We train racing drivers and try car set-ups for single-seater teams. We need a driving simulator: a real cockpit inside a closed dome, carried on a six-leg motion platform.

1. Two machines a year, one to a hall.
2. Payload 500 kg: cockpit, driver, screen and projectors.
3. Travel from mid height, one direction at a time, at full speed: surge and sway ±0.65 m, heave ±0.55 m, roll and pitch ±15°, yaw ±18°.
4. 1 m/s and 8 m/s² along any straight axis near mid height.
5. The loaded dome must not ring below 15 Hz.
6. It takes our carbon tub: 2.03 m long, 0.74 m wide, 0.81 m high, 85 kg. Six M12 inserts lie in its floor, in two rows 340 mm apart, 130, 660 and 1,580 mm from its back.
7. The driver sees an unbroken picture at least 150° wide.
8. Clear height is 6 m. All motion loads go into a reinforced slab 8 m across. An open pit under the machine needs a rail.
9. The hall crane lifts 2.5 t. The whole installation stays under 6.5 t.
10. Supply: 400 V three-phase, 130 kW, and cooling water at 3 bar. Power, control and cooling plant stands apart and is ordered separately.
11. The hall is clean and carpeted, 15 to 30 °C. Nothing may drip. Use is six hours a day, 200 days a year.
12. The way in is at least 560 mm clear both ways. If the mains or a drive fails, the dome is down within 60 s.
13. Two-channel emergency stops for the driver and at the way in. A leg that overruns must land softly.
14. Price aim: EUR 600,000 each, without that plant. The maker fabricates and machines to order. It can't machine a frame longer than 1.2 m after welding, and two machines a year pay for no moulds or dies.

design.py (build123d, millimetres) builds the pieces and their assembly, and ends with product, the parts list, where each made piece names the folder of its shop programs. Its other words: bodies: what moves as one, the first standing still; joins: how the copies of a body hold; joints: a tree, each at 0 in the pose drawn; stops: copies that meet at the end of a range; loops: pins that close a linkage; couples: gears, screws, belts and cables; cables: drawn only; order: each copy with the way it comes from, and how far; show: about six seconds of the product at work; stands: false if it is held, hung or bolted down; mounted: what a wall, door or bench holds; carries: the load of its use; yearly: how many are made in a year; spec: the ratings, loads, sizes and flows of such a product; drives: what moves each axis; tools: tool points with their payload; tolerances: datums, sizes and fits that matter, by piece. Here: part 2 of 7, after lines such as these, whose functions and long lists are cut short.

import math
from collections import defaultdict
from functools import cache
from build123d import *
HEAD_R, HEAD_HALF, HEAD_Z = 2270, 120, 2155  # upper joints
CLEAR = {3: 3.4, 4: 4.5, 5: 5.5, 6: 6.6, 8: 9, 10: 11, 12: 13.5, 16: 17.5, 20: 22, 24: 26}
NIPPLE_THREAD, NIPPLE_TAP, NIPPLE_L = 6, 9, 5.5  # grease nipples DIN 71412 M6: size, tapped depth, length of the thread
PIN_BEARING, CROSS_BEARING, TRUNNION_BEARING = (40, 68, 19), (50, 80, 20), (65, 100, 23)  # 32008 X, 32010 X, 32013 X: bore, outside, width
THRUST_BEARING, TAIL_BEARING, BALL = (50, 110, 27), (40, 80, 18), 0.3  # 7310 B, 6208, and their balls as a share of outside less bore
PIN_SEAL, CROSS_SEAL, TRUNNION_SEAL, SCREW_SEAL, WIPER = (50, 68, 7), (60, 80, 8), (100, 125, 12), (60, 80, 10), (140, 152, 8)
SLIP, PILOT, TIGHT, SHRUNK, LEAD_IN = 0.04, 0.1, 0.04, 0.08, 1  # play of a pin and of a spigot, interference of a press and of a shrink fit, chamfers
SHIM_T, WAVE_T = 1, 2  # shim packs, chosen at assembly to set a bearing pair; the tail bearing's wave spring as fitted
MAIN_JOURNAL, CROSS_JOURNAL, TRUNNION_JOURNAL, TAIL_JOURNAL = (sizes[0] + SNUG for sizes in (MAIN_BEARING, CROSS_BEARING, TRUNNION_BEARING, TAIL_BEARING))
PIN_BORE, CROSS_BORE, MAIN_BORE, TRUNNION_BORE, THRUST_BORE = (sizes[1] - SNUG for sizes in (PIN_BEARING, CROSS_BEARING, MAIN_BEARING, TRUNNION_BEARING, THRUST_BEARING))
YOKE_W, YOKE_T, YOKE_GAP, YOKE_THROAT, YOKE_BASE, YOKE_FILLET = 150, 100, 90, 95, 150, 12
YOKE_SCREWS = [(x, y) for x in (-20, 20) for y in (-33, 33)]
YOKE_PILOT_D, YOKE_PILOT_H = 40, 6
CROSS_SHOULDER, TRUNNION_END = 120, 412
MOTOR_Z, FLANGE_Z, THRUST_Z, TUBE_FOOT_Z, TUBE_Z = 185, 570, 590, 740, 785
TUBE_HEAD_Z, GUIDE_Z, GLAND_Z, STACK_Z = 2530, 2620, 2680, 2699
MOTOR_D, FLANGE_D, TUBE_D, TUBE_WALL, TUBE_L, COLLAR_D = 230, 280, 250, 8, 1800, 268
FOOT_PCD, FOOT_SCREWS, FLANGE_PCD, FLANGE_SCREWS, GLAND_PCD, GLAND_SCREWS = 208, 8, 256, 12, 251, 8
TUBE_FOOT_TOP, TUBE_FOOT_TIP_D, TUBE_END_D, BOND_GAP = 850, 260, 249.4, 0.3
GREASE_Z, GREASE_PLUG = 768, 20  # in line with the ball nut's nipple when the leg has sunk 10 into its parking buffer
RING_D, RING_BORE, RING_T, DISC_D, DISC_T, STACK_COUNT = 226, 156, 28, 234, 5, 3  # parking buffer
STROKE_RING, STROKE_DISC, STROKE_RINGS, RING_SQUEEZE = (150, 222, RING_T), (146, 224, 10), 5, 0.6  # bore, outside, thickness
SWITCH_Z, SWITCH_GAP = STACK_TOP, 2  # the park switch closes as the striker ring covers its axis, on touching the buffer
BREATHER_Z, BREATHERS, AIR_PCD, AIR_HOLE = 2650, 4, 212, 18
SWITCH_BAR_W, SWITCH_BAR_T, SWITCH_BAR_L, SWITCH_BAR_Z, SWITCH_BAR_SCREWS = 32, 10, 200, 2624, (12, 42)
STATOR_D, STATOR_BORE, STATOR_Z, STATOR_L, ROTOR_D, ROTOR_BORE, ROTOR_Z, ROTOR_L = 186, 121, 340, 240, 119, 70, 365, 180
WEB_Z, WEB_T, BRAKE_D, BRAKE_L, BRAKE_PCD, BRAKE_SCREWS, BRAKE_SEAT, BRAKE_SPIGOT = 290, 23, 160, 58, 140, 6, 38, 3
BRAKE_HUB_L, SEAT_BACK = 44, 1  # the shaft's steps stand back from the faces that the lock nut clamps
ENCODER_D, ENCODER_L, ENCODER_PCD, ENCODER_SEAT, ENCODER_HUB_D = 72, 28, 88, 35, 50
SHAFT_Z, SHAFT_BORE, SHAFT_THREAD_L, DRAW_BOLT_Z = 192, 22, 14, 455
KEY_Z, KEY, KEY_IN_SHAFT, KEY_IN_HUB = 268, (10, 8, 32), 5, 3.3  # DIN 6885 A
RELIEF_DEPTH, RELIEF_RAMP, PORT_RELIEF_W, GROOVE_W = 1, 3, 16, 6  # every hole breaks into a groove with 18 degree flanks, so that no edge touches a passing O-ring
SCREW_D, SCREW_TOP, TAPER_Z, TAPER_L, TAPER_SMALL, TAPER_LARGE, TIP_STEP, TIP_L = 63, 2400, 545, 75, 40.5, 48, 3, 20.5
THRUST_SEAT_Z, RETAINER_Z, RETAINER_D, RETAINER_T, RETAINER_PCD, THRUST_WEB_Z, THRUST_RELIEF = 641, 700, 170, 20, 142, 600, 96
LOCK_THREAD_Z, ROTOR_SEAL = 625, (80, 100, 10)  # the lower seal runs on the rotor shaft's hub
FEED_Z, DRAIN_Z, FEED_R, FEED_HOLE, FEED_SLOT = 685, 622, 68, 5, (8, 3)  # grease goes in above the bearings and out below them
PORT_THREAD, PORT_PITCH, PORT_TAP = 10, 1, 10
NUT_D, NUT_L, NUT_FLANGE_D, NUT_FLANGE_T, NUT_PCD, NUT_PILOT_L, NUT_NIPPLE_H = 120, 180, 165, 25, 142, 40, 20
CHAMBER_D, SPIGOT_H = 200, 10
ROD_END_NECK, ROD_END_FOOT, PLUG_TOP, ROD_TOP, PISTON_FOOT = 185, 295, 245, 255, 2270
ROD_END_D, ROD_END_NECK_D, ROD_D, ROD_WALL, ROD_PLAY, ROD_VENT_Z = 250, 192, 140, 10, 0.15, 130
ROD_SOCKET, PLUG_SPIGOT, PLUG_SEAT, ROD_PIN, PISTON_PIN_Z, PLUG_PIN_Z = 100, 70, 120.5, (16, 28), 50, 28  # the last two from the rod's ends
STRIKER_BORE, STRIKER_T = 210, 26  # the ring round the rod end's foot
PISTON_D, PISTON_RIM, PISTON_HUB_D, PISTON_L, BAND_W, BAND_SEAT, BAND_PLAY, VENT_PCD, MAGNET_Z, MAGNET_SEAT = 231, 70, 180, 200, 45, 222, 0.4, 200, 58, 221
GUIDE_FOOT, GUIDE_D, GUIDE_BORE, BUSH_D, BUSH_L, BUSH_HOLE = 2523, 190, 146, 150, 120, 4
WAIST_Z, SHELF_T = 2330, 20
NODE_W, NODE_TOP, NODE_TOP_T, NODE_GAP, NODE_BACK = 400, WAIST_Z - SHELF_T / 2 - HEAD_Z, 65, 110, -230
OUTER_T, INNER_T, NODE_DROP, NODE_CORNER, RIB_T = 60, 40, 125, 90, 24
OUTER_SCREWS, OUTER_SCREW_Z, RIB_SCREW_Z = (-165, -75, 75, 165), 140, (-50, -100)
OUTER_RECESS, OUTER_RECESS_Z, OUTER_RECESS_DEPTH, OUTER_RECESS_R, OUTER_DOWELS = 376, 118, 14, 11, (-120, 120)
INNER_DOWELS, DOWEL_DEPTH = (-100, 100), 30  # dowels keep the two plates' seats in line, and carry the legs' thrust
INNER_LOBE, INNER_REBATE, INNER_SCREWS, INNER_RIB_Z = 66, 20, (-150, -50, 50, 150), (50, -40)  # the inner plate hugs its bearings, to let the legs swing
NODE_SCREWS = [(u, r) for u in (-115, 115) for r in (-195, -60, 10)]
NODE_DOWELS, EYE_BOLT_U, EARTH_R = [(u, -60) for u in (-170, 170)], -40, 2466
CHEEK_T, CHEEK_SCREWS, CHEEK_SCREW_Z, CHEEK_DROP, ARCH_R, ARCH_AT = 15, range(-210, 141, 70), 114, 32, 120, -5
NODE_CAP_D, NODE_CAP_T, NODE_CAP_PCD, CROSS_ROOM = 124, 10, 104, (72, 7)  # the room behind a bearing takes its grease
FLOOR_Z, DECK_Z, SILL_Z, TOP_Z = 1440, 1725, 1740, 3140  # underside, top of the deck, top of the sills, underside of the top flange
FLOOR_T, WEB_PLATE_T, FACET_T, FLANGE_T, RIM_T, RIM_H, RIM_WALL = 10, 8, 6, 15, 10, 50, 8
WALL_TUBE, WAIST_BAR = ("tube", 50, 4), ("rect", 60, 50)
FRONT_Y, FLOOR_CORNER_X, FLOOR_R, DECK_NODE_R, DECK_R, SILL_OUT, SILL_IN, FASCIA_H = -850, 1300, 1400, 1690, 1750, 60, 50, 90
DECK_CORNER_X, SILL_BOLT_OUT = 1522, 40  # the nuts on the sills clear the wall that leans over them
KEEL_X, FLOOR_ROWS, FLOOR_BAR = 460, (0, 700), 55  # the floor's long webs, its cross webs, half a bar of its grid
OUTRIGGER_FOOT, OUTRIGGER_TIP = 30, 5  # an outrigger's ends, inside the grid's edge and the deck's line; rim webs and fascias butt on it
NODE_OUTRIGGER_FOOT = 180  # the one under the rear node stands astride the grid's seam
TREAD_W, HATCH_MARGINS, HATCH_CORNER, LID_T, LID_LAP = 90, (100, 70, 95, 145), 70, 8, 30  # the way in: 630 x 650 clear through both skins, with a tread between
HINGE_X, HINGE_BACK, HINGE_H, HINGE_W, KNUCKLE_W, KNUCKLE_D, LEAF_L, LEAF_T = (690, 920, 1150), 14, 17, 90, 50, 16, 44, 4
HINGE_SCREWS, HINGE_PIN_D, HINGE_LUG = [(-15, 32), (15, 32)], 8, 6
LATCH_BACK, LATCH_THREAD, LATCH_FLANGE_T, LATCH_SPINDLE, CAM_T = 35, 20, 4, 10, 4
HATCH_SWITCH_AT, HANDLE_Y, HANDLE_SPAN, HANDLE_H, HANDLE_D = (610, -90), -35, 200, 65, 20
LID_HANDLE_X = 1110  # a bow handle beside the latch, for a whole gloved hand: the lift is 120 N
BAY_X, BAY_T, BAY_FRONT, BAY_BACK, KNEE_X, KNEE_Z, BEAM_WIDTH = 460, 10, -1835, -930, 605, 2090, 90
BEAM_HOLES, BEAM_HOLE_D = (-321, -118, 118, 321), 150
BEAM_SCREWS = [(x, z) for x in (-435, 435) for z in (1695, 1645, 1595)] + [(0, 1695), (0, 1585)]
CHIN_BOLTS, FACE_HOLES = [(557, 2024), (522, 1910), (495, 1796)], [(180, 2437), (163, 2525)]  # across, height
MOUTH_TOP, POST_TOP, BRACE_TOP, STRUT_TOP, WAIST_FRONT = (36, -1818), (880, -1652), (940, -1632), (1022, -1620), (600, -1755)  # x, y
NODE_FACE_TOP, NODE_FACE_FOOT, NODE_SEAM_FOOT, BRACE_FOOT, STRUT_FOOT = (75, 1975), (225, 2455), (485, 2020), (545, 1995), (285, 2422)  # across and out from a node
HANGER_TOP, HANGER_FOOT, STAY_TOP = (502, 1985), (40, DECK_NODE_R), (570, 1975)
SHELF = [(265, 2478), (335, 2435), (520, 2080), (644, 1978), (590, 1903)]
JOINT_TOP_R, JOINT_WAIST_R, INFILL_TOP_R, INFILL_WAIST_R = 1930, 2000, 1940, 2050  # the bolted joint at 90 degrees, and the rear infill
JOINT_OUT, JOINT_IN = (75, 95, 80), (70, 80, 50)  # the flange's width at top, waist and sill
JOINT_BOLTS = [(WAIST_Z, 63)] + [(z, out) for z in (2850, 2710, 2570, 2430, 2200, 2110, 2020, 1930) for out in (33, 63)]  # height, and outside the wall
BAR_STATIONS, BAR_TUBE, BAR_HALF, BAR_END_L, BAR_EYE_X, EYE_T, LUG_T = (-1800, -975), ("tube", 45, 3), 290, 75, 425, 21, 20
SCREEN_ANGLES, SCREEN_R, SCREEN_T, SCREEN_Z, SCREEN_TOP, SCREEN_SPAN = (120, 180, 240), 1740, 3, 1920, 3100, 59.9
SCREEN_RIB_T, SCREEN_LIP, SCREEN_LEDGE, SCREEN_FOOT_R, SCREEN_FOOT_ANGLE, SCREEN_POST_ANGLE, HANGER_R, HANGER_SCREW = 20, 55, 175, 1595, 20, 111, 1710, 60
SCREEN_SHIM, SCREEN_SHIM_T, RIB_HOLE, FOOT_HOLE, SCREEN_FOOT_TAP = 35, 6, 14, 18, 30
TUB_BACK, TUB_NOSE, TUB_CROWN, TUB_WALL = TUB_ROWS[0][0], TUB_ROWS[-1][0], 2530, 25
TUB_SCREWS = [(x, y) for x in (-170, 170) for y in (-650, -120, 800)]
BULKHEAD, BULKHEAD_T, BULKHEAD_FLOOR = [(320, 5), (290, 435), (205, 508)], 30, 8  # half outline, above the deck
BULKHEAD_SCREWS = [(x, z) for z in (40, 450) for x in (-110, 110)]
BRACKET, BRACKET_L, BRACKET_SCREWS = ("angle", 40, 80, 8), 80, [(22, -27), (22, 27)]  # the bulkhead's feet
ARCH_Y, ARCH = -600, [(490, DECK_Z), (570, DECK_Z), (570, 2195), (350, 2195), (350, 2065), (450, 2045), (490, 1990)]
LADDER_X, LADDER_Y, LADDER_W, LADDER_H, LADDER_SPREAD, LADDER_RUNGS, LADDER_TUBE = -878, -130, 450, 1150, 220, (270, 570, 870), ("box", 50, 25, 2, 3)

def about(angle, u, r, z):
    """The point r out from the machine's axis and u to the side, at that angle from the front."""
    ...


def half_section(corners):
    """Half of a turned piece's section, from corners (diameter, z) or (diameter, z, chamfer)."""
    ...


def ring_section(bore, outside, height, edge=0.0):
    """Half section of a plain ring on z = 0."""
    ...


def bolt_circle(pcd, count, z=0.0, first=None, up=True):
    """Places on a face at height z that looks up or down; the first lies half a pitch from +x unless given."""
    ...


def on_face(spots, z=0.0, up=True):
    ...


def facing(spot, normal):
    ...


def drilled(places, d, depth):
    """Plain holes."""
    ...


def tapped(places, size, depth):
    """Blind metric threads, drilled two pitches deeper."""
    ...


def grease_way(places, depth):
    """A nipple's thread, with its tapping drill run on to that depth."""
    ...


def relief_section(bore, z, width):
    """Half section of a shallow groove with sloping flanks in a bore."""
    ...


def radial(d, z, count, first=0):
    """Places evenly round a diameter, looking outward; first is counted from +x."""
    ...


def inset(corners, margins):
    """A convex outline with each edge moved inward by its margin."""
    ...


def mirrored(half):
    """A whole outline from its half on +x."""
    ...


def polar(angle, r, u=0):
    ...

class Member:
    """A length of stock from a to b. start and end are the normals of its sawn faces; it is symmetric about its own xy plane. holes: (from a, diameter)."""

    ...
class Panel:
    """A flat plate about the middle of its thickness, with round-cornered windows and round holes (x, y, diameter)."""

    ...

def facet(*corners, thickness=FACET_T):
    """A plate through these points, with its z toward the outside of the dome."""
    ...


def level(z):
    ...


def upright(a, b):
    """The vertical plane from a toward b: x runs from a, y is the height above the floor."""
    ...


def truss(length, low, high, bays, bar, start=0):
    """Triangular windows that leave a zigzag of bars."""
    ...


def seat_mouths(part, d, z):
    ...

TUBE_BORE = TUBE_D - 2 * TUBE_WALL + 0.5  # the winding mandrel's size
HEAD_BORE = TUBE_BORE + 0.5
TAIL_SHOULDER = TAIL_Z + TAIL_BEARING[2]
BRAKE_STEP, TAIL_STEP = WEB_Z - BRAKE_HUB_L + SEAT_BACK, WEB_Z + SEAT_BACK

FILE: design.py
SHAFT_SECTION = [(d, z - SHAFT_Z, *edge) for d, z, *edge in [
    (SHAFT_BORE, SHAFT_Z), (ENCODER_SEAT, SHAFT_Z, LEAD_IN), (ENCODER_SEAT, BRAKE_STEP), (BRAKE_SEAT - SLIP, BRAKE_STEP, 0.5), (BRAKE_SEAT - SLIP, TAIL_STEP), (TAIL_JOURNAL, TAIL_STEP, 0.5),
    (TAIL_JOURNAL, TAIL_SHOULDER), (50, TAIL_SHOULDER), (50, ROTOR_Z - 5), (ROTOR_BORE + SHRUNK, ROTOR_Z - 5, LEAD_IN), (ROTOR_BORE + SHRUNK, TAPER_Z), (ROTOR_SEAL[0], TAPER_Z), (ROTOR_SEAL[0], TAPER_Z + TAPER_L, 2),
    (TAPER_LARGE - TIGHT, TAPER_Z + TAPER_L), (TAPER_SMALL - TIGHT, TAPER_Z), (TAPER_SMALL - TIGHT, TAPER_Z - 3), (CLEAR[12], TAPER_Z - 3), (CLEAR[12], DRAW_BOLT_Z), (SHAFT_BORE, DRAW_BOLT_Z)]]
KEY_SEAT = BRAKE_SEAT / 2 - KEY_IN_SHAFT


@cache
def make_rotor_shaft():
    """Its 1:10 taper is drawn tight onto the ball screw by a bolt inside."""
    with BuildPart() as shaft:
        revolve(half_section(SHAFT_SECTION))
        with BuildSketch(Plane.YZ.offset(KEY_SEAT)), Locations((0, KEY_Z - SHAFT_Z)):
            SlotOverall(KEY[2], KEY[0], rotation=90)
        extrude(amount=KEY[1], mode=Mode.SUBTRACT)
    return shaft.part


@cache
def make_brake_spacer():
    """The shaft's lock nut clamps encoder hub, spacer, brake hub, shim and tail bearing solid against the bearing's shoulder; the shim sets the brake's air gap of 0.3."""
    with BuildPart() as spacer:
        revolve(ring_section(ENCODER_SEAT + PILOT, ENCODER_HUB_D, BRAKE_L - BRAKE_HUB_L, 0.5))
    return spacer.part


THRUST_SECTION = [(d, z - THRUST_Z, *edge) for d, z, *edge in [
    (RETAINER_D, THRUST_Z + 1 - SPIGOT_H), (STATOR_D - PILOT, THRUST_Z + 1 - SPIGOT_H, LEAD_IN), (STATOR_D - PILOT, THRUST_Z), (FLANGE_D, THRUST_Z, 1), (FLANGE_D, TUBE_FOOT_Z, 1), (HEAD_BORE - PILOT, TUBE_FOOT_Z),
    (HEAD_BORE - PILOT, TUBE_FOOT_Z + SPIGOT_H, LEAD_IN), (CHAMBER_D, TUBE_FOOT_Z + SPIGOT_H, 1), (CHAMBER_D, RETAINER_Z), (THRUST_BORE, RETAINER_Z, LEAD_IN), (THRUST_BORE, THRUST_SEAT_Z),
    (THRUST_RELIEF, THRUST_SEAT_Z), (THRUST_RELIEF, THRUST_WEB_Z + ROTOR_SEAL[2]), (ROTOR_SEAL[1], THRUST_WEB_Z + ROTOR_SEAL[2]), (ROTOR_SEAL[1], THRUST_WEB_Z, LEAD_IN), (RETAINER_D, THRUST_WEB_Z)]]
FEED_PORT, DRAIN_PORT = (facing((FLANGE_D / 2, 0, z - THRUST_Z), (1, 0, 0)) for z in (FEED_Z, DRAIN_Z))  # on the leg's underside
THRUST_PORTS = [(FEED_PORT, FLANGE_D / 2 - FEED_R + FEED_HOLE), (DRAIN_PORT, (FLANGE_D - THRUST_RELIEF) / 2 + 1)]  # and their depths


@cache
def make_thrust_housing():
    """The bearings lie between two seals. Fresh grease passes through both, and pushes the old out at a relief valve."""
    top = TUBE_FOOT_Z - THRUST_Z
    with BuildPart() as housing:
        revolve(half_section(THRUST_SECTION))
        drilled(bolt_circle(FLANGE_PCD, FLANGE_SCREWS, top), CLEAR[12], top)
        drilled(bolt_circle(RETAINER_PCD, 6, THRUST_WEB_Z - THRUST_Z, up=False), CLEAR[10], RETAINER_Z - THRUST_WEB_Z)
        for port, depth in THRUST_PORTS:
            drilled([port], PORT_THREAD, PORT_TAP)
            drilled([port], PORT_THREAD - PORT_PITCH, depth)
        drilled(on_face([(FEED_R, 0)], RETAINER_Z - THRUST_Z), FEED_HOLE, RETAINER_Z - FEED_Z)
    return housing.part


SCREW_SHOULDER = THRUST_SEAT_Z + 2 * THRUST_BEARING[2]
RETAINER_NOSE = SCREW_SHOULDER + SHIM_T - RETAINER_Z
RETAINER_SECTION = [(THRUST_RELIEF, RETAINER_NOSE), (THRUST_BEARING[1] - PILOT, RETAINER_NOSE, 0.5), (THRUST_BEARING[1] - PILOT, 0), (RETAINER_D, 0), (RETAINER_D, RETAINER_T, 1), (SCREW_SEAL[1], RETAINER_T, LEAD_IN),
                    (SCREW_SEAL[1], RETAINER_T - SCREW_SEAL[2]), (68, RETAINER_T - SCREW_SEAL[2]), (68, 4), (THRUST_RELIEF, 4)]


@cache
def make_bearing_retainer():
    with BuildPart() as retainer:
        revolve(half_section(RETAINER_SECTION))
        drilled(bolt_circle(RETAINER_PCD, 6, RETAINER_T), 10, RETAINER_T)
        with BuildSketch(Plane.XY.offset(FEED_SLOT[1])), PolarLocations((FEED_R + SCREW_SEAL[1] / 2) / 2, 6):  # one of them meets the grease hole, however it is screwed on
            SlotCenterToCenter(FEED_R - SCREW_SEAL[1] / 2, FEED_SLOT[0])
        extrude(amount=RETAINER_NOSE - FEED_SLOT[1], mode=Mode.SUBTRACT)
    return retainer.part


GREASE_PLACE = facing((0, FLANGE_D / 2, GREASE_Z), (0, 1, 0))


@cache
def make_tube_foot():
    floor, top = TUBE_Z - TUBE_FOOT_Z, TUBE_FOOT_TOP - TUBE_FOOT_Z
    with BuildPart() as foot:
        revolve(half_section([(HEAD_BORE, 0, LEAD_IN), (FLANGE_D, 0, 1), (FLANGE_D, floor), (TUBE_FOOT_TIP_D, top),
                              (TUBE_END_D + BOND_GAP, top, LEAD_IN), (TUBE_END_D + BOND_GAP, floor), (HEAD_BORE, floor)]))
        tapped(bolt_circle(FLANGE_PCD, FLANGE_SCREWS, up=False), 12, 31)
        drilled([Pos(0, 0, -TUBE_FOOT_Z) * GREASE_PLACE], GREASE_PLUG, 30)  # M20 x 1.5, which a grease gun's coupler passes
    return foot.part


TUBE_ENDS = (TUBE_FOOT_TOP - TUBE_Z + 1, TUBE_HEAD_Z - TUBE_Z - 1)  # up to here it is ground true, for an even bond line


@cache
def make_outer_tube():
    """Wound on a polished mandrel, which leaves a lined bore for the wear band; it comes cut to length, with its ends ground."""
    with BuildPart() as tube:
        revolve(half_section([(TUBE_BORE, 0), (TUBE_END_D, 0), (TUBE_END_D, TUBE_ENDS[0]), (TUBE_D, TUBE_ENDS[0]), (TUBE_D, TUBE_ENDS[1]), (TUBE_END_D, TUBE_ENDS[1]), (TUBE_END_D, TUBE_L), (TUBE_BORE, TUBE_L)]))
    return tube.part


@cache
def make_tube_head():
    floor, top = TUBE_Z + TUBE_L - TUBE_HEAD_Z, GUIDE_Z - TUBE_HEAD_Z
    with BuildPart() as head:
        revolve(half_section([(TUBE_END_D + BOND_GAP, 0, LEAD_IN), (COLLAR_D, 0, 4), (COLLAR_D, top, 1), (HEAD_BORE, top, LEAD_IN), (HEAD_BORE, floor), (TUBE_END_D + BOND_GAP, floor)]))
        tapped(bolt_circle(GLAND_PCD, GLAND_SCREWS, top), 8, 24)
    return head.part


def switch_bar_places(height=0.0):
    return [facing((-COLLAR_D / 2 - height, 0, SWITCH_BAR_Z + z), (-1, 0, 0)) for z in SWITCH_BAR_SCREWS]


BREATHER_PLACES = radial(COLLAR_D, BREATHER_Z, BREATHERS, 180 / BREATHERS)  # the rod moves 15 l/s of air: 15 m/s in the four
GUIDE_NIPPLE = facing((COLLAR_D / 2, 0, BREATHER_Z), (1, 0, 0))
BUSH_GROOVE_Z = BREATHER_Z - GLAND_Z + BUSH_L
GUIDE_SECTION = [(d, z - GUIDE_Z, *edge) for d, z, *edge in [
    (GUIDE_BORE, GUIDE_FOOT), (GUIDE_D, GUIDE_FOOT, 1), (GUIDE_D, GUIDE_Z - 8), (HEAD_BORE - PILOT, GUIDE_Z - 8, LEAD_IN), (HEAD_BORE - PILOT, GUIDE_Z), (COLLAR_D, GUIDE_Z, 1), (COLLAR_D, GLAND_Z, 1),
    (BUSH_D, GLAND_Z, LEAD_IN), (BUSH_D, GLAND_Z - BUSH_L), (GUIDE_BORE, GLAND_Z - BUSH_L)]]
BUSH = (ROD_D + ROD_PLAY + SHRUNK, BUSH_D + SHRUNK, BUSH_L, LEAD_IN)  # the rod has the ISO 3320 size that its wiper asks, so the play is in the bush


@cache
def make_guide_housing():
    top, lower = GLAND_Z - GUIDE_Z, Pos(0, 0, -GUIDE_Z)
    with BuildPart() as housing:
        revolve(half_section(GUIDE_SECTION))
        revolve(relief_section(BUSH_D, BREATHER_Z - GUIDE_Z, GROOVE_W), mode=Mode.SUBTRACT)  # takes the grease round the bush
        grease_way([lower * GUIDE_NIPPLE], (COLLAR_D - BUSH_D) / 2)
        drilled(bolt_circle(GLAND_PCD, GLAND_SCREWS, top), CLEAR[8], top)
        tapped([lower * place for place in switch_bar_places()], 6, 14)
        tapped([lower * place for place in BREATHER_PLACES], 24, 38)
        drilled(bolt_circle(AIR_PCD, BREATHERS, -8, up=False), AIR_HOLE, BREATHER_Z - GUIDE_Z + 8)  # air from the tube to the breathers
    return housing.part


@cache
def make_guide_bush():
    """Its bore closes to the rod's size plus the running play as it is pressed in. Four holes feed a grease groove, from which the rod wets the rest."""
    with BuildPart() as bush:
        revolve(ring_section(*BUSH))
        revolve(relief_section(BUSH[0], BUSH_GROOVE_Z, GROOVE_W), mode=Mode.SUBTRACT)
        drilled(radial(BUSH[1], BUSH_GROOVE_Z, 4, 45), BUSH_HOLE, BUSH_D - ROD_D)
    return bush.part


@cache
def make_gland():
    top = STACK_Z - GLAND_Z
    with BuildPart() as gland:
        revolve(half_section([(ROD_D + 3, 0), (COLLAR_D, 0, 1), (COLLAR_D, top, 1), (WIPER[1], top, LEAD_IN), (WIPER[1], top - WIPER[2]), (ROD_D + 3, top - WIPER[2])]))
        drilled(bolt_circle(GLAND_PCD, GLAND_SCREWS, top), CLEAR[8], top)
    return gland.part


@cache
def make_buffer_disc():
    with BuildPart() as disc:
        with BuildSketch():
            Circle(DISC_D / 2)
            Circle(RING_BORE / 2, mode=Mode.SUBTRACT)
        extrude(amount=DISC_T)
    return disc.part


@cache
def make_stroke_disc():
    """Keeps the rings inside the tube from buckling; the lowest spreads the blow of the piston's hub. The stack is captive on the rod, and air passes outside it."""
    with BuildPart() as disc:
        with BuildSketch():
            Circle(STROKE_DISC[1] / 2)
            Circle(STROKE_DISC[0] / 2, mode=Mode.SUBTRACT)
        extrude(amount=STROKE_DISC[2])
    return disc.part


@cache
def make_switch_bar():
    with BuildPart() as bar:
        with BuildSketch():
            RectangleRounded(SWITCH_BAR_L, SWITCH_BAR_W, 5, align=(Align.MIN, Align.CENTER))
        extrude(amount=SWITCH_BAR_T)
        drilled(on_face([(x, 0) for x in SWITCH_BAR_SCREWS], SWITCH_BAR_T), CLEAR[6], SWITCH_BAR_T)
        drilled(on_face([(SWITCH_Z - SWITCH_BAR_Z, 0)], SWITCH_BAR_T), 12, SWITCH_BAR_T)  # M12 x 1
    return bar.part


# ================================================================ rod
ROD_BORE = ROD_D - 2 * ROD_WALL  # honed
ROD_SEAT = PISTON_L - ROD_SOCKET
ROD_L = PISTON_FOOT - ROD_SEAT - ROD_TOP
PISTON_PINS = radial(PISTON_HUB_D, ROD_SEAT + PISTON_PIN_Z, 4, 45)
PISTON_SECTION = [(NUT_D, 0, LEAD_IN), (BAND_SEAT, 0, LEAD_IN), (BAND_SEAT, BAND_W), (PISTON_D, BAND_W), (PISTON_D, MAGNET_Z), (MAGNET_SEAT, MAGNET_Z), (MAGNET_SEAT, PISTON_RIM, LEAD_IN),
                  (PISTON_HUB_D, PISTON_RIM), (PISTON_HUB_D, PISTON_L, 1), (ROD_D - SHRUNK, PISTON_L, LEAD_IN), (ROD_D - SHRUNK, ROD_SEAT), (NUT_D, ROD_SEAT)]


@cache
def make_piston():
    with BuildPart() as piston:
        revolve(half_section(PISTON_SECTION))
        tapped(bolt_circle(NUT_PCD, 6, up=False), 12, 26)
        drilled(bolt_circle(VENT_PCD, 6, up=False), 12, PISTON_RIM)
        drilled(PISTON_PINS, *ROD_PIN)
    return piston.part


@cache
def make_wear_band():
    with BuildPart() as band:
        revolve(ring_section(BAND_SEAT + PILOT, TUBE_BORE - BAND_PLAY, BAND_W, LEAD_IN))
    return band.part


@cache
def make_rod():
    with BuildPart() as rod:
        with BuildSketch():
            Circle(ROD_D / 2)
            Circle(ROD_BORE / 2, mode=Mode.SUBTRACT)
        extrude(amount=ROD_L)
        drilled(on_face([(0, 0)], ROD_L), PLUG_SEAT, PLUG_SPIGOT + 2)
        drilled(radial(ROD_D, PISTON_PIN_Z, 4) + radial(ROD_D, ROD_L - PLUG_PIN_Z, 4), CLEAR[ROD_PIN[0]], 2 * ROD_WALL)
        drilled(radial(ROD_D, ROD_VENT_Z, 4, 45), 10, 2 * ROD_WALL)  # air for the room above the nut
    return rod.part


@cache
def make_rod_plug():
    """Goes into the warmed rod until its collar bears on the ground end; the rod end's skirt covers its pins."""
    top = ROD_TOP - PLUG_TOP
    with BuildPart() as plug:
        revolve(half_section([(0, -PLUG_SPIGOT), (PLUG_SEAT + SHRUNK, -PLUG_SPIGOT, 2), (PLUG_SEAT + SHRUNK, 0), (ROD_D - 1, 0), (ROD_D - 1, top, 2), (0, top)]))
        tapped(on_face(YOKE_SCREWS, top), 16, 36)
        drilled(radial(ROD_D, -PLUG_PIN_Z, 4), ROD_PIN[0], ROD_PIN[1] + 2)
    return plug.part


@cache
def make_rod_end():
    seat, neck, top = (ROD_END_FOOT - s for s in (PLUG_TOP, ROD_END_NECK, YOKE_BASE))
    with BuildPart() as end:
        revolve(half_section([(0, seat), (ROD_D + ROD_PLAY, seat), (ROD_D + ROD_PLAY, 0, 2), (STRIKER_BORE - PILOT, 0, LEAD_IN), (STRIKER_BORE - PILOT, STRIKER_T), (ROD_END_D, STRIKER_T, 1), (ROD_END_D, neck, 8),
                              (ROD_END_NECK_D, neck), (ROD_END_NECK_D, top, 2), (YOKE_PILOT_D - PILOT, top), (YOKE_PILOT_D - PILOT, top + YOKE_PILOT_H - 1, LEAD_IN), (0, top + YOKE_PILOT_H - 1)]))
        drilled(on_face(YOKE_SCREWS, top), CLEAR[16], top - seat)
    return end.part


STRIKER_SCREWS = radial(ROD_END_D, STRIKER_T / 2, 4)


@cache
def make_striker_ring():
    """Lands on the parking buffer, and is the steel that the park switch sees, until the leg has sunk 26."""
    with BuildPart() as ring:
        revolve(ring_section(STRIKER_BORE, ROD_END_D, STRIKER_T, LEAD_IN))
        drilled(STRIKER_SCREWS, 8, ROD_END_D - STRIKER_BORE)
    return ring.part


@cache
def make_screw_steady():
    """Holds the bearing in which the screw's free end turns, and slides in the rod's honed bore; of the wear band's laminate, which runs dry."""
    width, height, seat, outside = TAIL_BEARING[2], TAIL_BEARING[2] + 6, TAIL_BEARING[1] - SHRUNK, ROD_BORE - BAND_PLAY
    with BuildPart() as steady:
        revolve(half_section([(seat, 0, LEAD_IN), (outside, 0, 2), (outside, height, 2), (72, height), (72, width), (seat, width)]))
        drilled(bolt_circle(100, 4, height), 10, height)
    return steady.part


# ================================================================ waist node
NODE_BORES = [(u, 0) for u in (-HEAD_HALF, HEAD_HALF)]
NODE_UNDER = NODE_TOP - NODE_TOP_T
CROSS_SEAT = CROSS_SHOULDER + CROSS_BEARING[2] - NODE_GAP
EYE_BOLT_PLACE = facing((EYE_BOLT_U, -NODE_DROP, OUTER_T / 2), (0, -1, 0))
NIPPLE_DEPTH = CROSS_SEAT + CROSS_ROOM[1] / 2
OUTER_NIPPLES = [facing((side * NODE_W / 2, 0, NIPPLE_DEPTH), (side, 0, 0)) for side in (1, -1)]
INNER_COUNTERBORE = (32, 25)


def node_plate_outline(width, top, drop, corner):
    with BuildSketch() as outline:
        with Locations((0, top)):
            Rectangle(width, top + drop, align=(Align.CENTER, Align.MAX))
        fillet(outline.vertices().group_by(Axis.Y)[0], corner)
    return outline.sketch


@cache
def make_node_outer_plate():
    """x across, y up, z outward from the face toward the joints."""
    with BuildPart() as plate:
        extrude(node_plate_outline(NODE_W, NODE_TOP, NODE_DROP, NODE_CORNER), OUTER_T)
        drilled(on_face(NODE_BORES, up=False), CROSS_BORE, CROSS_SEAT)
        drilled(on_face(NODE_BORES, CROSS_SEAT, up=False), *CROSS_ROOM)
        chamfer(seat_mouths(plate, CROSS_BORE, 0), LEAD_IN)
        with BuildSketch(Plane.XY.offset(OUTER_T)), Locations((0, OUTER_RECESS_Z)):
            RectangleRounded(OUTER_RECESS, NODE_TOP, OUTER_RECESS_R, align=(Align.CENTER, Align.MIN))
        extrude(amount=-OUTER_RECESS_DEPTH, mode=Mode.SUBTRACT)
        drilled(on_face([(u, OUTER_SCREW_Z) for u in OUTER_SCREWS], OUTER_T), CLEAR[16], OUTER_T)
        drilled(on_face([(u, OUTER_SCREW_Z) for u in OUTER_DOWELS], OUTER_T), 16, OUTER_T)
        drilled(on_face([(0, z) for z in RIB_SCREW_Z], OUTER_T), CLEAR[12], OUTER_T)
        drilled(on_face([(0, z) for z in RIB_SCREW_Z], OUTER_T), 20, OUTER_T - INNER_T)
        tapped([facing((side * NODE_W / 2, CHEEK_SCREW_Z, CHEEK_SCREWS[-1] - NODE_GAP), (side, 0, 0)) for side in (1, -1)], 12, 24)
        tapped([EYE_BOLT_PLACE], 8, 18)
        grease_way(OUTER_NIPPLES, NODE_W / 2 - HEAD_HALF)
    return plate.part


@cache
def make_node_inner_plate():
    """z runs inward from the face toward the joints."""
    with BuildPart() as plate:
        for lobe, z in ((INNER_LOBE - INNER_REBATE, 0), (INNER_LOBE, INNER_REBATE)):
            extrude(node_plate_outline(2 * (HEAD_HALF + lobe), NODE_UNDER, lobe, lobe).moved(Pos(0, 0, z)), INNER_T - z)
        drilled(on_face(NODE_BORES, INNER_T), CROSS_BORE, INNER_T)
        chamfer(seat_mouths(plate, CROSS_BORE, INNER_T), LEAD_IN)
        drilled([Pos(*bore) * hole for bore in NODE_BORES for hole in bolt_circle(NODE_CAP_PCD, 4, INNER_T)], 8, INNER_T)
        drilled(on_face([(0, z) for z in INNER_RIB_Z], INNER_T), CLEAR[12], INNER_T)
        tapped([facing((u, NODE_UNDER, INNER_T / 2), (0, 1, 0)) for u in INNER_SCREWS], 16, 34)
        drilled([facing((u, NODE_UNDER, INNER_T / 2), (0, 1, 0)) for u in INNER_DOWELS], 16, DOWEL_DEPTH)
    return plate.part

@cache
def make_node_top_plate():
    """x across, y inward, on z = 0."""
    with BuildPart() as plate:
        with Locations((0, -NODE_GAP)):
            Box(NODE_W, NODE_GAP - NODE_BACK, NODE_TOP_T, align=(Align.CENTER, Align.MIN, Align.MIN))
        inner = on_face([(u, NODE_GAP + INNER_T / 2) for u in INNER_SCREWS], NODE_TOP_T)
        drilled(inner, CLEAR[16], NODE_TOP_T)
        drilled(inner, *INNER_COUNTERBORE)
        drilled(on_face([(u, NODE_GAP + INNER_T / 2) for u in INNER_DOWELS], NODE_TOP_T), 16, NODE_TOP_T)  # right through, for the reamer to reach the inner plate
        drilled([facing((u, -NODE_GAP, OUTER_SCREW_Z - NODE_UNDER), (0, -1, 0)) for u in OUTER_DOWELS], 16, DOWEL_DEPTH)
        tapped(on_face([(u, -r) for u, r in NODE_SCREWS], NODE_TOP_T), 16, 36)
        drilled(on_face([(u, -r) for u, r in NODE_DOWELS], NODE_TOP_T), 20, DOWEL_DEPTH)
        tapped([facing((u, -NODE_GAP, OUTER_SCREW_Z - NODE_UNDER), (0, -1, 0)) for u in OUTER_SCREWS], 16, 36)
        tapped([facing((side * NODE_W / 2, -r, CHEEK_SCREW_Z - NODE_UNDER), (side, 0, 0)) for side in (1, -1) for r in CHEEK_SCREWS[:-1]], 12, 24)
    return plate.part


@cache
def make_node_rib():
    """x outward, y up."""
    with BuildPart() as rib:
        with Locations((0, NODE_UNDER)):
            Box(2 * NODE_GAP, NODE_UNDER + NODE_DROP, RIB_T, align=(Align.CENTER, Align.MAX, Align.CENTER))
        tapped([facing((side * NODE_GAP, z, 0), (side, 0, 0)) for side, levels in ((1, RIB_SCREW_Z), (-1, INNER_RIB_Z)) for z in levels], 12, 26)
    return rib.part


CHEEK_HOLES = [(r, CHEEK_SCREW_Z) for r in CHEEK_SCREWS]


@cache
def make_node_cheek():
    """x outward, y up."""
    with BuildPart() as cheek:
        with BuildSketch() as outline:
            with Locations((NODE_BACK, NODE_TOP)):
                Rectangle(NODE_GAP + OUTER_T - NODE_BACK, NODE_TOP + CHEEK_DROP, align=(Align.MIN, Align.MAX))
            with Locations((ARCH_AT, -CHEEK_DROP)):
                Circle(ARCH_R, mode=Mode.SUBTRACT)
            fillet(outline.vertices().group_by(Axis.Y)[0], 20)
        extrude(amount=CHEEK_T / 2, both=True)
        drilled(on_face(CHEEK_HOLES, CHEEK_T / 2), CLEAR[12], CHEEK_T)
        drilled(on_face([(NODE_GAP + NIPPLE_DEPTH, 0)], CHEEK_T / 2), 20, CHEEK_T)  # for the grease gun
    return cheek.part


@cache
def make_node_cap():
    """Its spigot preloads a cross's two bearings, through a shim."""
    nose = CROSS_SEAT + SHIM_T - INNER_T
    with BuildPart() as cap:
        revolve(half_section([(0, nose + 4), (CROSS_ROOM[0], nose + 4), (CROSS_ROOM[0], nose), (CROSS_BEARING[1] - PILOT, nose, LEAD_IN), (CROSS_BEARING[1] - PILOT, 0), (NODE_CAP_D, 0), (NODE_CAP_D, NODE_CAP_T, 1), (0, NODE_CAP_T)]))
        drilled(bolt_circle(NODE_CAP_PCD, 4, NODE_CAP_T), CLEAR[8], NODE_CAP_T)
        drilled(on_face([(0, 0)], NODE_CAP_T), NIPPLE_THREAD, NODE_CAP_T - nose)
    return cap.part


# ================================================================ the dome's members and panels, as they lie on its right side
X, Y, Z = Vector(1, 0, 0), Vector(0, 1, 0), Vector(0, 0, 1)
SHELF_UNDER, SHELF_TOP, BAR_UNDER, BAR_TOP = WAIST_Z - SHELF_T / 2, WAIST_Z + SHELF_T / 2, WAIST_Z - WAIST_BAR[2] / 2, WAIST_Z + WAIST_BAR[2] / 2
WEB_LOW, WEB_HIGH = FLOOR_Z + FLOOR_T, DECK_Z - FLOOR_T


def rear(spot, z):
    """A point at the right node, on its rear side."""
    return about(60, spot[0], spot[1], z)


def front(spot, z):
    return about(60, -spot[0], spot[1], z)


def wall_tube(a, b):
    """Both ends are mitred level."""
    return Member(a, b, WALL_TUBE, Z, Z)


def along(a, b, shares, inward=0):
    """Points between a and b, set toward the machine's axis."""
    normal = Vector(a[1] - b[1], b[0] - a[0]).normalized()
    normal *= -math.copysign(inward, normal.dot(Vector(a)) * inward)
    return [(a[0] + (b[0] - a[0]) * s + normal.X, a[1] + (b[1] - a[1]) * s + normal.Y) for s in shares]


def with_size(spots, d):
    return [(x, y, d) for x, y in spots]


# ---------------------------------------------------------------- floor
FLOOR_EDGE = [(FLOOR_CORNER_X, FRONT_Y)] + [polar(a, FLOOR_R) for a in (90, 120, 150, 180)]
DECK_LINE = [polar(60, DECK_NODE_R)] + [polar(a, DECK_R) for a in (90, 120, 150)] + [polar(180, DECK_NODE_R)]
DECK_EDGE = [(DECK_CORNER_X, FRONT_Y)] + [polar(a, DECK_R + SILL_OUT) for a in (90, 120, 150)] + [polar(180, DECK_NODE_R + SILL_OUT)]
SILL_BOLTS = [along(a, b, (0.2, 0.5, 0.8), -SILL_BOLT_OUT) for a, b in zip(DECK_LINE, DECK_LINE[1:])]
SCREEN_FEET = [polar(a + side * SCREEN_FOOT_ANGLE, SCREEN_FOOT_R) for a in SCREEN_ANGLES for side in (-1, 1)]
GRID = dict(a=(0, FRONT_Y), b=(KEEL_X, FRONT_Y), c=FLOOR_EDGE[0], d=(0, FLOOR_ROWS[0]), e=(KEEL_X, FLOOR_ROWS[0]), f=FLOOR_EDGE[1], g=(0, FLOOR_ROWS[1]), h=(KEEL_X, FLOOR_ROWS[1]),
            i=FLOOR_EDGE[2], j=FLOOR_EDGE[3], k=FLOOR_EDGE[4])
HATCH_CELL = [GRID[c] for c in "bcfe"]  # four webs frame it
FLOOR_WINDOWS = [inset([GRID[c] for c in cell], FLOOR_BAR) for cell in ("abd", "bed", "deh", "dhg", "efi", "eih", "hij", "ghk", "hjk")] + [inset(HATCH_CELL, (FLOOR_BAR, FLOOR_BAR, TREAD_W, FLOOR_BAR))]
FLOOR_GRID = Panel(level(FLOOR_Z + FLOOR_T / 2), [(0, FRONT_Y), *FLOOR_EDGE], FLOOR_T, FLOOR_WINDOWS, 35)
FOOT_BOLTS = [(x + across, TUB_BACK - BULKHEAD_T - out) for x, z in BULKHEAD_SCREWS[:2] for out, across in BRACKET_SCREWS]
DECK = Panel(level(DECK_Z - FLOOR_T / 2), [(0, FRONT_Y), *DECK_EDGE], FLOOR_T,
             holes=with_size(sum(SILL_BOLTS, []), CLEAR[10]) + with_size(SCREEN_FEET[:3], FOOT_HOLE) + with_size(TUB_SCREWS[3:], CLEAR[12]) + with_size(FOOT_BOLTS[2:], 8))

# the hatch, which is mirrored to the ladder's side
HATCH_FRONT, HATCH_REAR = FRONT_Y + HATCH_MARGINS[0], FLOOR_ROWS[0] - HATCH_MARGINS[2]
HINGE_Y, LATCH_AT = HATCH_FRONT - LID_LAP - HINGE_BACK, (HINGE_X[1], HATCH_REAR - LATCH_BACK)
DECK_LEAF_HOLES, LID_LEAF_HOLES = ([(middle + x, HINGE_Y + side * y, 5) for middle in HINGE_X for x, y in HINGE_SCREWS] for side in (-1, 1))
HANDLE_SCREWS = [(side * HANDLE_SPAN / 2, 0) for side in (-1, 1)]
HATCH_DECK = Panel(DECK.plane, DECK.outline, FLOOR_T, [inset(HATCH_CELL, HATCH_MARGINS)], HATCH_CORNER,
                   DECK.holes + DECK_LEAF_HOLES + [(*HATCH_SWITCH_AT, 12)] + [(x - LADDER_X, HANDLE_Y, CLEAR[8]) for x, y in HANDLE_SCREWS])
HATCH_LID = Panel(level(DECK_Z + LID_T / 2), inset(HATCH_CELL, tuple(margin - LID_LAP for margin in HATCH_MARGINS)), LID_T,
                  holes=LID_LEAF_HOLES + [(*LATCH_AT, LATCH_THREAD)] + [(LID_HANDLE_X + x, LATCH_AT[1], CLEAR[8]) for x, y in HANDLE_SCREWS])


def web(a, b, bays, thickness=WEB_PLATE_T, flare=0):
    """A truss web between the floor's two skins; flare lengthens its upper edge."""
    length = math.dist(a, b)
    return Panel(upright(a, b), [(0, WEB_LOW), (length, WEB_LOW), (length + flare, WEB_HIGH), (0, WEB_HIGH)], thickness, truss(length, WEB_LOW, WEB_HIGH, bays, 40), 12)


def butted(panel, *angles):
    """Trims a plate along the floor's rim to the outriggers at these angles."""
    for angle in angles:
        across = about(angle, 1, 0, 0)
        across *= math.copysign(1, across.dot(panel.inward(about(angle, 0, FLOOR_R, 0), about(angle, 0, FLOOR_R, 1))))
        panel.within(across * WEB_PLATE_T / 2, across)
    return panel


WEB_Y, HALF_WEB = FRONT_Y + WEB_PLATE_T / 2, WEB_PLATE_T / 2
FRONT_BEAM = Panel(upright((0, WEB_Y), (1, WEB_Y)), mirrored([(KEEL_X, WEB_LOW), (KEEL_X, WEB_HIGH)]), WEB_PLATE_T, holes=[(x, (WEB_LOW + WEB_HIGH) / 2, BEAM_HOLE_D) for x in BEAM_HOLES] + with_size(BEAM_SCREWS, 6))
FRONT_WEB = web((KEEL_X, WEB_Y), (FLOOR_CORNER_X + 10, WEB_Y), 4, flare=140)
KEEL_WEB = web((KEEL_X, FRONT_Y + WEB_PLATE_T), (KEEL_X, 1230), 10)
CROSS_WEB = web((HALF_WEB - KEEL_X, 0), (KEEL_X - HALF_WEB, 0), 4)
SIDE_WEB = web((KEEL_X + HALF_WEB, 0), (FLOOR_R - OUTRIGGER_FOOT, 0), 4)
FRONT_RIM_WEB = butted(web(*along(FLOOR_EDGE[0], FLOOR_EDGE[1], (0.012, 0.995), 12), 5), 90)
RIM_WEB = butted(web(*along(FLOOR_EDGE[1], FLOOR_EDGE[2], (0.007, 0.993), 12), 4), 90, 120)


def fascia(a, b):
    a, b = along(a, b, (0, 1), 8)
    return Panel(upright(a, b), [(0, WEB_HIGH - FASCIA_H), (math.dist(a, b), WEB_HIGH - FASCIA_H), (math.dist(a, b), WEB_HIGH), (0, WEB_HIGH)], FACET_T)


NODE_FASCIA, INFILL_FASCIA = butted(fascia(DECK_LINE[0], DECK_LINE[1]), 60, 90), butted(fascia(DECK_LINE[2], DECK_LINE[1]), 90, 120)


def outrigger(foot, deck_r):
    """Hangs the floor's webs and lower skin on the fascia, under the sill's bolts."""
    root, tip = FLOOR_R - foot, deck_r - OUTRIGGER_TIP
    bay = [(FLOOR_R, WEB_LOW), (tip, WEB_HIGH - FASCIA_H), (tip, WEB_HIGH), (FLOOR_R, WEB_HIGH)]
    return Panel(upright((0, 0), (1, 0)), [(root, WEB_LOW), *bay[:3], (root, WEB_HIGH)], WEB_PLATE_T, [inset(bay, 45)], 15)


OUTRIGGER, NODE_OUTRIGGER = outrigger(OUTRIGGER_FOOT, DECK_R), outrigger(NODE_OUTRIGGER_FOOT, DECK_NODE_R)


def sill(line, bolts, nose=()):
    outline = [*nose[:1], *(polar(a, r + SILL_OUT) for a, r in line), *(polar(a, r - SILL_IN) for a, r in reversed(line)), *nose[1:]]
    return Panel(level((DECK_Z + SILL_Z) / 2), outline, SILL_Z - DECK_Z, holes=with_size(bolts, CLEAR[10]))


FRONT_SILL = sill([(60, DECK_NODE_R), (90, DECK_R)], SILL_BOLTS[0], [polar(60, DECK_NODE_R + SILL_OUT, -85), polar(60, DECK_NODE_R - SILL_IN, -85)])
REAR_SILL = sill([(150, DECK_R), (180, DECK_NODE_R), (210, DECK_R)], mirrored(SILL_BOLTS[3]))
INFILL_SILL = sill([(90, DECK_R), (120, DECK_R), (150, DECK_R)], SILL_BOLTS[1] + SILL_BOLTS[2])

# ---------------------------------------------------------------- round a node
NODE_SHELF = Panel(Plane((0, 0, WAIST_Z), x_dir=about(60, 1, 0, 0), z_dir=Z), mirrored([(u, -r) for u, r in SHELF]), SHELF_T,
                   holes=[(u, -HEAD_R - r, d) for spots, d in ((NODE_SCREWS, CLEAR[16]), (NODE_DOWELS, 20)) for u, r in spots] + [(0, -EARTH_R, 8)])
SHELF_SIDE = Vector(SHELF[-2][1] - SHELF[-1][1], SHELF[-1][0] - SHELF[-2][0]).normalized()
WAIST_STOP = [(SHELF[-1][k] + SHELF[-2][k]) / 2 for k in (0, 1)]
HANGER_TUBE = wall_tube(rear(HANGER_FOOT, SILL_Z), rear(HANGER_TOP, SHELF_UNDER))
FRONT_HANGER = wall_tube(front(HANGER_FOOT, SILL_Z), front(HANGER_TOP, SHELF_UNDER))
NODE_APRON = facet(FRONT_HANGER.b, HANGER_TUBE.b, HANGER_TUBE.a, FRONT_HANGER.a).against(HANGER_TUBE, FRONT_HANGER).between(SILL_Z, SHELF_UNDER).nipped().window((110, 130, 60, 130), 70)
NODE_FACE = facet(front(NODE_FACE_TOP, TOP_Z), rear(NODE_FACE_TOP, TOP_Z), rear(NODE_FACE_FOOT, SHELF_TOP), front(NODE_FACE_FOOT, SHELF_TOP)).between(SHELF_TOP, TOP_Z).window((235, 60, 95, 60), 42)
NODE_FLANK, FRONT_FLANK = (facet(side(NODE_FACE_TOP, TOP_Z), side(NODE_FACE_FOOT, SHELF_TOP), side(NODE_SEAM_FOOT, SHELF_TOP)).between(SHELF_TOP, TOP_Z) for side in (rear, front))
for side, flank in ((rear, NODE_FLANK), (front, FRONT_FLANK)):
    flank.seam(NODE_FACE, side(NODE_FACE_TOP, TOP_Z), side(NODE_FACE_FOOT, SHELF_TOP))
    for u, z in FACE_HOLES:
        NODE_FACE.pierce(side((u, 0), z), side((0, 1), 0), 12)

# ---------------------------------------------------------------- front wall
WAIST_CORNER = Vector(*WAIST_FRONT, WAIST_Z)
WAIST_WAY = (front(WAIST_STOP, WAIST_Z) - WAIST_CORNER).normalized()
WAIST_BLOCK = Member(WAIST_CORNER + WAIST_WAY * ((BAY_X + BAY_T - WAIST_CORNER.X) / WAIST_WAY.X), WAIST_CORNER + WAIST_WAY * 62, WAIST_BAR, X, side=Z)
FRONT_WAIST_TUBE = Member(WAIST_BLOCK.b, front(WAIST_STOP, WAIST_Z), WALL_TUBE, end=front(tuple(SHELF_SIDE), 0), side=Z)
ON_BLOCK = WAIST_CORNER + Z * (BAR_TOP - WAIST_Z)
MOUTH_TUBE = wall_tube(ON_BLOCK - WAIST_WAY * 36, Vector(*MOUTH_TOP, TOP_Z))
POST_TUBE = wall_tube(ON_BLOCK + WAIST_WAY * 30, Vector(*POST_TOP, TOP_Z))
FRONT_BRACE = wall_tube(front(BRACE_FOOT, SHELF_TOP), Vector(*BRACE_TOP, TOP_Z))
FRONT_STRUT = wall_tube(front(STRUT_FOOT, SHELF_TOP), Vector(*STRUT_TOP, TOP_Z))
MOUTH_FACET = facet(MOUTH_TUBE.b, POST_TUBE.b, POST_TUBE.a, MOUTH_TUBE.a).against(MOUTH_TUBE, POST_TUBE).between(BAR_TOP, TOP_Z).nipped().window((75, 80, 0, 100), 45)
FRONT_GABLE = facet(FRONT_BRACE.a, POST_TUBE.a - Z * 15, POST_TUBE.b, FRONT_BRACE.b).against(POST_TUBE, FRONT_BRACE, FRONT_WAIST_TUBE).nipped().window((92, 98, 60, 88), 60)
FRONT_SPANDREL = facet(FRONT_BRACE.b, front(NODE_FACE_TOP, TOP_Z), front(NODE_SEAM_FOOT, SHELF_TOP), FRONT_BRACE.a).against(FRONT_BRACE).between(SHELF_TOP, TOP_Z)
FRONT_SPANDREL.seam(FRONT_FLANK, front(NODE_FACE_TOP, TOP_Z), front(NODE_SEAM_FOOT, SHELF_TOP)).nipped().window((88, 85, 0, 100), 50)

# ---------------------------------------------------------------- diagonal beams and the bay through which the tub goes in
FLOOR_CORNER = Vector(FLOOR_CORNER_X, FRONT_Y, FLOOR_Z)
BEAM_NORMAL = (FRONT_HANGER.a - WAIST_CORNER).cross(FLOOR_CORNER - WAIST_CORNER).normalized()
BEAM_NORMAL *= math.copysign(1, BEAM_NORMAL.X)
KNEE = Vector(KNEE_X, WAIST_CORNER.Y - (BEAM_NORMAL.X * (KNEE_X - WAIST_CORNER.X) + BEAM_NORMAL.Z * (KNEE_Z - WAIST_Z)) / BEAM_NORMAL.Y, KNEE_Z)
at_bay = lambda point: Vector(BAY_X + BAY_T, point.Y, point.Z)
LOWER_FACET = facet(WAIST_CORNER, front(WAIST_STOP, WAIST_Z) + WAIST_WAY * 150, FRONT_HANGER.a).against(FRONT_WAIST_TUBE, FRONT_HANGER)
BEAM_WEB = facet(WAIST_CORNER, FRONT_HANGER.a, FLOOR_CORNER, KNEE).seam(LOWER_FACET, WAIST_CORNER, FRONT_HANGER.a)
CHIN = facet(KNEE, FLOOR_CORNER, at_bay(FLOOR_CORNER), at_bay(KNEE)).seam(BEAM_WEB, KNEE, FLOOR_CORNER)
KNEE_PLATE = facet(WAIST_CORNER, KNEE, at_bay(KNEE), at_bay(WAIST_CORNER)).seam(BEAM_WEB, WAIST_CORNER, KNEE).seam(CHIN, KNEE, at_bay(KNEE))
BEAM_WAY = (FRONT_HANGER.a - WAIST_CORNER).normalized()
BEAM_DOWN = BEAM_WEB.inward(WAIST_CORNER, FRONT_HANGER.a)
BEAM_BACK = facet(*(WAIST_CORNER - BEAM_NORMAL * BEAM_WIDTH + BEAM_WAY * s + BEAM_DOWN * down for s, down in ((-200, 0), (1600, 0), (1600, 500), (-200, 500))))
BEAM_BACK.within(KNEE - CHIN.plane.z_dir * FACET_T / 2, -CHIN.plane.z_dir).within(KNEE - KNEE_PLATE.plane.z_dir * FACET_T / 2, -KNEE_PLATE.plane.z_dir)
for panel in (BEAM_WEB, BEAM_BACK, CHIN, KNEE_PLATE):
    panel.within((0, FRONT_Y, 0), -Y).within((0, 0, BAR_UNDER), -Z).within(at_bay(KNEE), X)
for panel in (BEAM_WEB, BEAM_BACK, LOWER_FACET):
    panel.within(FRONT_HANGER.a - BEAM_WAY * 85, -BEAM_WAY - Z * (0.75 if panel is not LOWER_FACET else 0))
LOWER_FACET.within(WAIST_BLOCK.b, WAIST_WAY, 12).nipped()
LOWER_FACET.windows = [(inset([LOWER_FACET.flat(p) for p in (WAIST_CORNER, FRONT_HANGER.b, FRONT_HANGER.a)], (100, 72, 80)), 55)]
CHIN.windows = [(inset([CHIN.flat(p) for p in (KNEE, FLOOR_CORNER, Vector(570, FRONT_Y, FLOOR_Z))], (85, 55, 35)), 55)]
for x, z in CHIN_BOLTS:
    CHIN.pierce(Vector(x, 0, z), Y, 12)
BEAM_SLOTS = [(130, 300, 70), (345, 535, 80), (580, 770, 88), (815, 975, 100)]  # from, to and width, along the beam from the waist
BEAM_TRIANGLES = [[(1020, 55), (1020, 235), (1150, 55)], [(1190, 75), (1075, 245), (1215, 262)]]  # along it, and below its upper edge
for panel in (BEAM_WEB, BEAM_BACK):
    on_beam = lambda s, down: panel.flat(WAIST_CORNER + BEAM_WAY * s + BEAM_DOWN * down)
    panel.windows = [([on_beam(s, 92 + 0.05 * s + side * w / 2) for s, side in ((a, -1), (b, -1), (b, 1), (a, 1))], w / 2 - 3) for a, b, w in BEAM_SLOTS]
    panel.windows += [([on_beam(*corner) for corner in corners], 18) for corners in BEAM_TRIANGLES[:2 if panel is BEAM_WEB else 1]]
BAY_SIDE = Panel(upright((BAY_X + BAY_T / 2, 0), (BAY_X + BAY_T / 2, 1)), [(BAY_FRONT, BAR_TOP + 15), (BAY_FRONT, BAR_UNDER - 15), (KNEE.Y - 12, KNEE_Z - 4), (FRONT_Y - 20, FLOOR_Z), (FRONT_Y, FLOOR_Z),
                                                                         (FRONT_Y, DECK_Z), (BAY_BACK, BAR_TOP + 15)], BAY_T, [inset([(BAY_FRONT, BAR_TOP), (FRONT_Y, FLOOR_Z + 60), (BAY_BACK, BAR_TOP)], 110)], 60)
TUB_ARCH = Panel(upright((0, ARCH_Y), (1, ARCH_Y)), ARCH, 20)
BAR = Member(Vector(-BAR_HALF, 0, 0), Vector(BAR_HALF, 0, 0), BAR_TUBE, side=Z)
BAR_LUG = Panel(level(WAIST_Z - EYE_T / 2 - LUG_T / 2), [(BAY_X, -32), (BAY_X, 32), (BAR_EYE_X - 15, 24), (BAR_EYE_X - 26, 10), (BAR_EYE_X - 26, -10), (BAR_EYE_X - 15, -24)], LUG_T, holes=[(BAR_EYE_X, 0, 16)])

# ---------------------------------------------------------------- rear side of a node, up to the bolted joint
joint = lambda r, z, side=-1: about(90, side * FLANGE_T, r, z)
JOINT_LINE = [(JOINT_TOP_R, TOP_Z), (JOINT_WAIST_R, WAIST_Z), (DECK_R, SILL_Z)]


def joint_r(z):
    (r0, z0), (r1, z1) = JOINT_LINE[:2] if z > WAIST_Z else JOINT_LINE[1:]
    return r0 + (r1 - r0) * (z - z0) / (z1 - z0)


JOINT_HOLES = [(joint_r(z) + out, z) for z, out in JOINT_BOLTS]
JOINT_OUTLINE = [(r + out, z) for (r, z), out in zip(JOINT_LINE, JOINT_OUT)] + [(r - back, z) for (r, z), back in zip(JOINT_LINE, JOINT_IN)][::-1]
JOINT_FLANGE = Panel(upright((0, -FLANGE_T / 2), (1, -FLANGE_T / 2)), JOINT_OUTLINE, FLANGE_T, holes=with_size(JOINT_HOLES, CLEAR[10]))
INFILL_FLANGE = Panel(upright((0, FLANGE_T / 2), (1, FLANGE_T / 2)), JOINT_OUTLINE, FLANGE_T, holes=with_size(JOINT_HOLES, 10))
REAR_WAIST_TUBE = Member(rear(WAIST_STOP, WAIST_Z), joint(JOINT_WAIST_R, WAIST_Z), WALL_TUBE, rear(tuple(SHELF_SIDE), 0), Y, Z)
REAR_BRACE = wall_tube(rear(BRACE_FOOT, SHELF_TOP), about(90, -52, JOINT_TOP_R, TOP_Z))
REAR_STRUT = wall_tube(rear(STRUT_FOOT, SHELF_TOP), about(90, -135, JOINT_TOP_R + 16, TOP_Z))
STAY_TUBE = wall_tube(about(90, -55, DECK_R - 5, SILL_Z), rear(STAY_TOP, SHELF_UNDER))
REAR_SPANDREL = facet(REAR_BRACE.b, rear(NODE_FACE_TOP, TOP_Z), rear(NODE_SEAM_FOOT, SHELF_TOP), REAR_BRACE.a).against(REAR_BRACE).between(SHELF_TOP, TOP_Z)
REAR_SPANDREL.seam(NODE_FLANK, rear(NODE_FACE_TOP, TOP_Z), rear(NODE_SEAM_FOOT, SHELF_TOP)).nipped().window((88, 85, 0, 100), 50)
NODE_FLANK.nipped().window((68, 120, 68), 38)
REAR_GABLE = facet(joint(JOINT_TOP_R, TOP_Z), REAR_BRACE.a, joint(JOINT_WAIST_R, WAIST_Z)).against(REAR_BRACE, REAR_WAIST_TUBE).within(joint(0, 0), -Y).nipped().window((110, 100, 70), 45)
REAR_LOWER_FACET = facet(STAY_TUBE.b + Z * 10, joint(JOINT_WAIST_R, WAIST_Z), joint(DECK_R, SILL_Z)).against(STAY_TUBE, REAR_WAIST_TUBE).within(joint(0, 0), -Y).nipped().window((95, 65, 105), 40)
SKIRT_FACET = facet(HANGER_TUBE.a, STAY_TUBE.a, STAY_TUBE.b, HANGER_TUBE.b).against(HANGER_TUBE, STAY_TUBE).between(SILL_Z, SHELF_UNDER).nipped().window((70, 110, 0, 110), 55)

# ---------------------------------------------------------------- rear infill: half of it
INFILL_BLOCK = Member(about(105, -68, INFILL_WAIST_R, WAIST_Z), about(105, 68, INFILL_WAIST_R, WAIST_Z), WAIST_BAR, side=Z)
INFILL_WAY = INFILL_BLOCK.plane.x_dir
on_infill = lambda u, z: about(105, u, INFILL_WAIST_R, z)
INFILL_STUB = Member(joint(JOINT_WAIST_R, WAIST_Z, 1), INFILL_BLOCK.a, WALL_TUBE, Y, INFILL_WAY, Z)
INFILL_TIE = Member(INFILL_BLOCK.b, about(135, -68, INFILL_WAIST_R, WAIST_Z), WALL_TUBE, INFILL_WAY, about(135, 1, 0, 0), Z)
INFILL_RAKER = wall_tube(on_infill(-33, BAR_TOP), about(90, 50, JOINT_TOP_R, TOP_Z))
INFILL_RISER = wall_tube(on_infill(33, BAR_TOP), about(120, -34, INFILL_TOP_R, TOP_Z))
INFILL_PROP = wall_tube(about(90, 55, DECK_R - 5, SILL_Z), on_infill(-35, BAR_UNDER))
INFILL_LEG = wall_tube(about(120, -38, DECK_R - 8, SILL_Z), on_infill(35, BAR_UNDER))
INFILL_GABLE = facet(joint(JOINT_TOP_R, TOP_Z, 1), INFILL_RAKER.a - Z * 25 + INFILL_WAY * 15, INFILL_STUB.a).against(INFILL_RAKER, INFILL_STUB).within(INFILL_STUB.a, Y)
INFILL_GABLE.within(INFILL_BLOCK.a, -INFILL_WAY, 12).nipped().window((115, 100, 110), 35)
INFILL_SKIRT = facet(INFILL_PROP.b + Z * 25 + INFILL_WAY * 20, INFILL_STUB.a, joint(DECK_R, SILL_Z, 1)).against(INFILL_PROP, INFILL_STUB).within(INFILL_STUB.a, Y)
INFILL_SKIRT.within(INFILL_BLOCK.a, -INFILL_WAY, 12).nipped().window((90, 95, 100), 30)
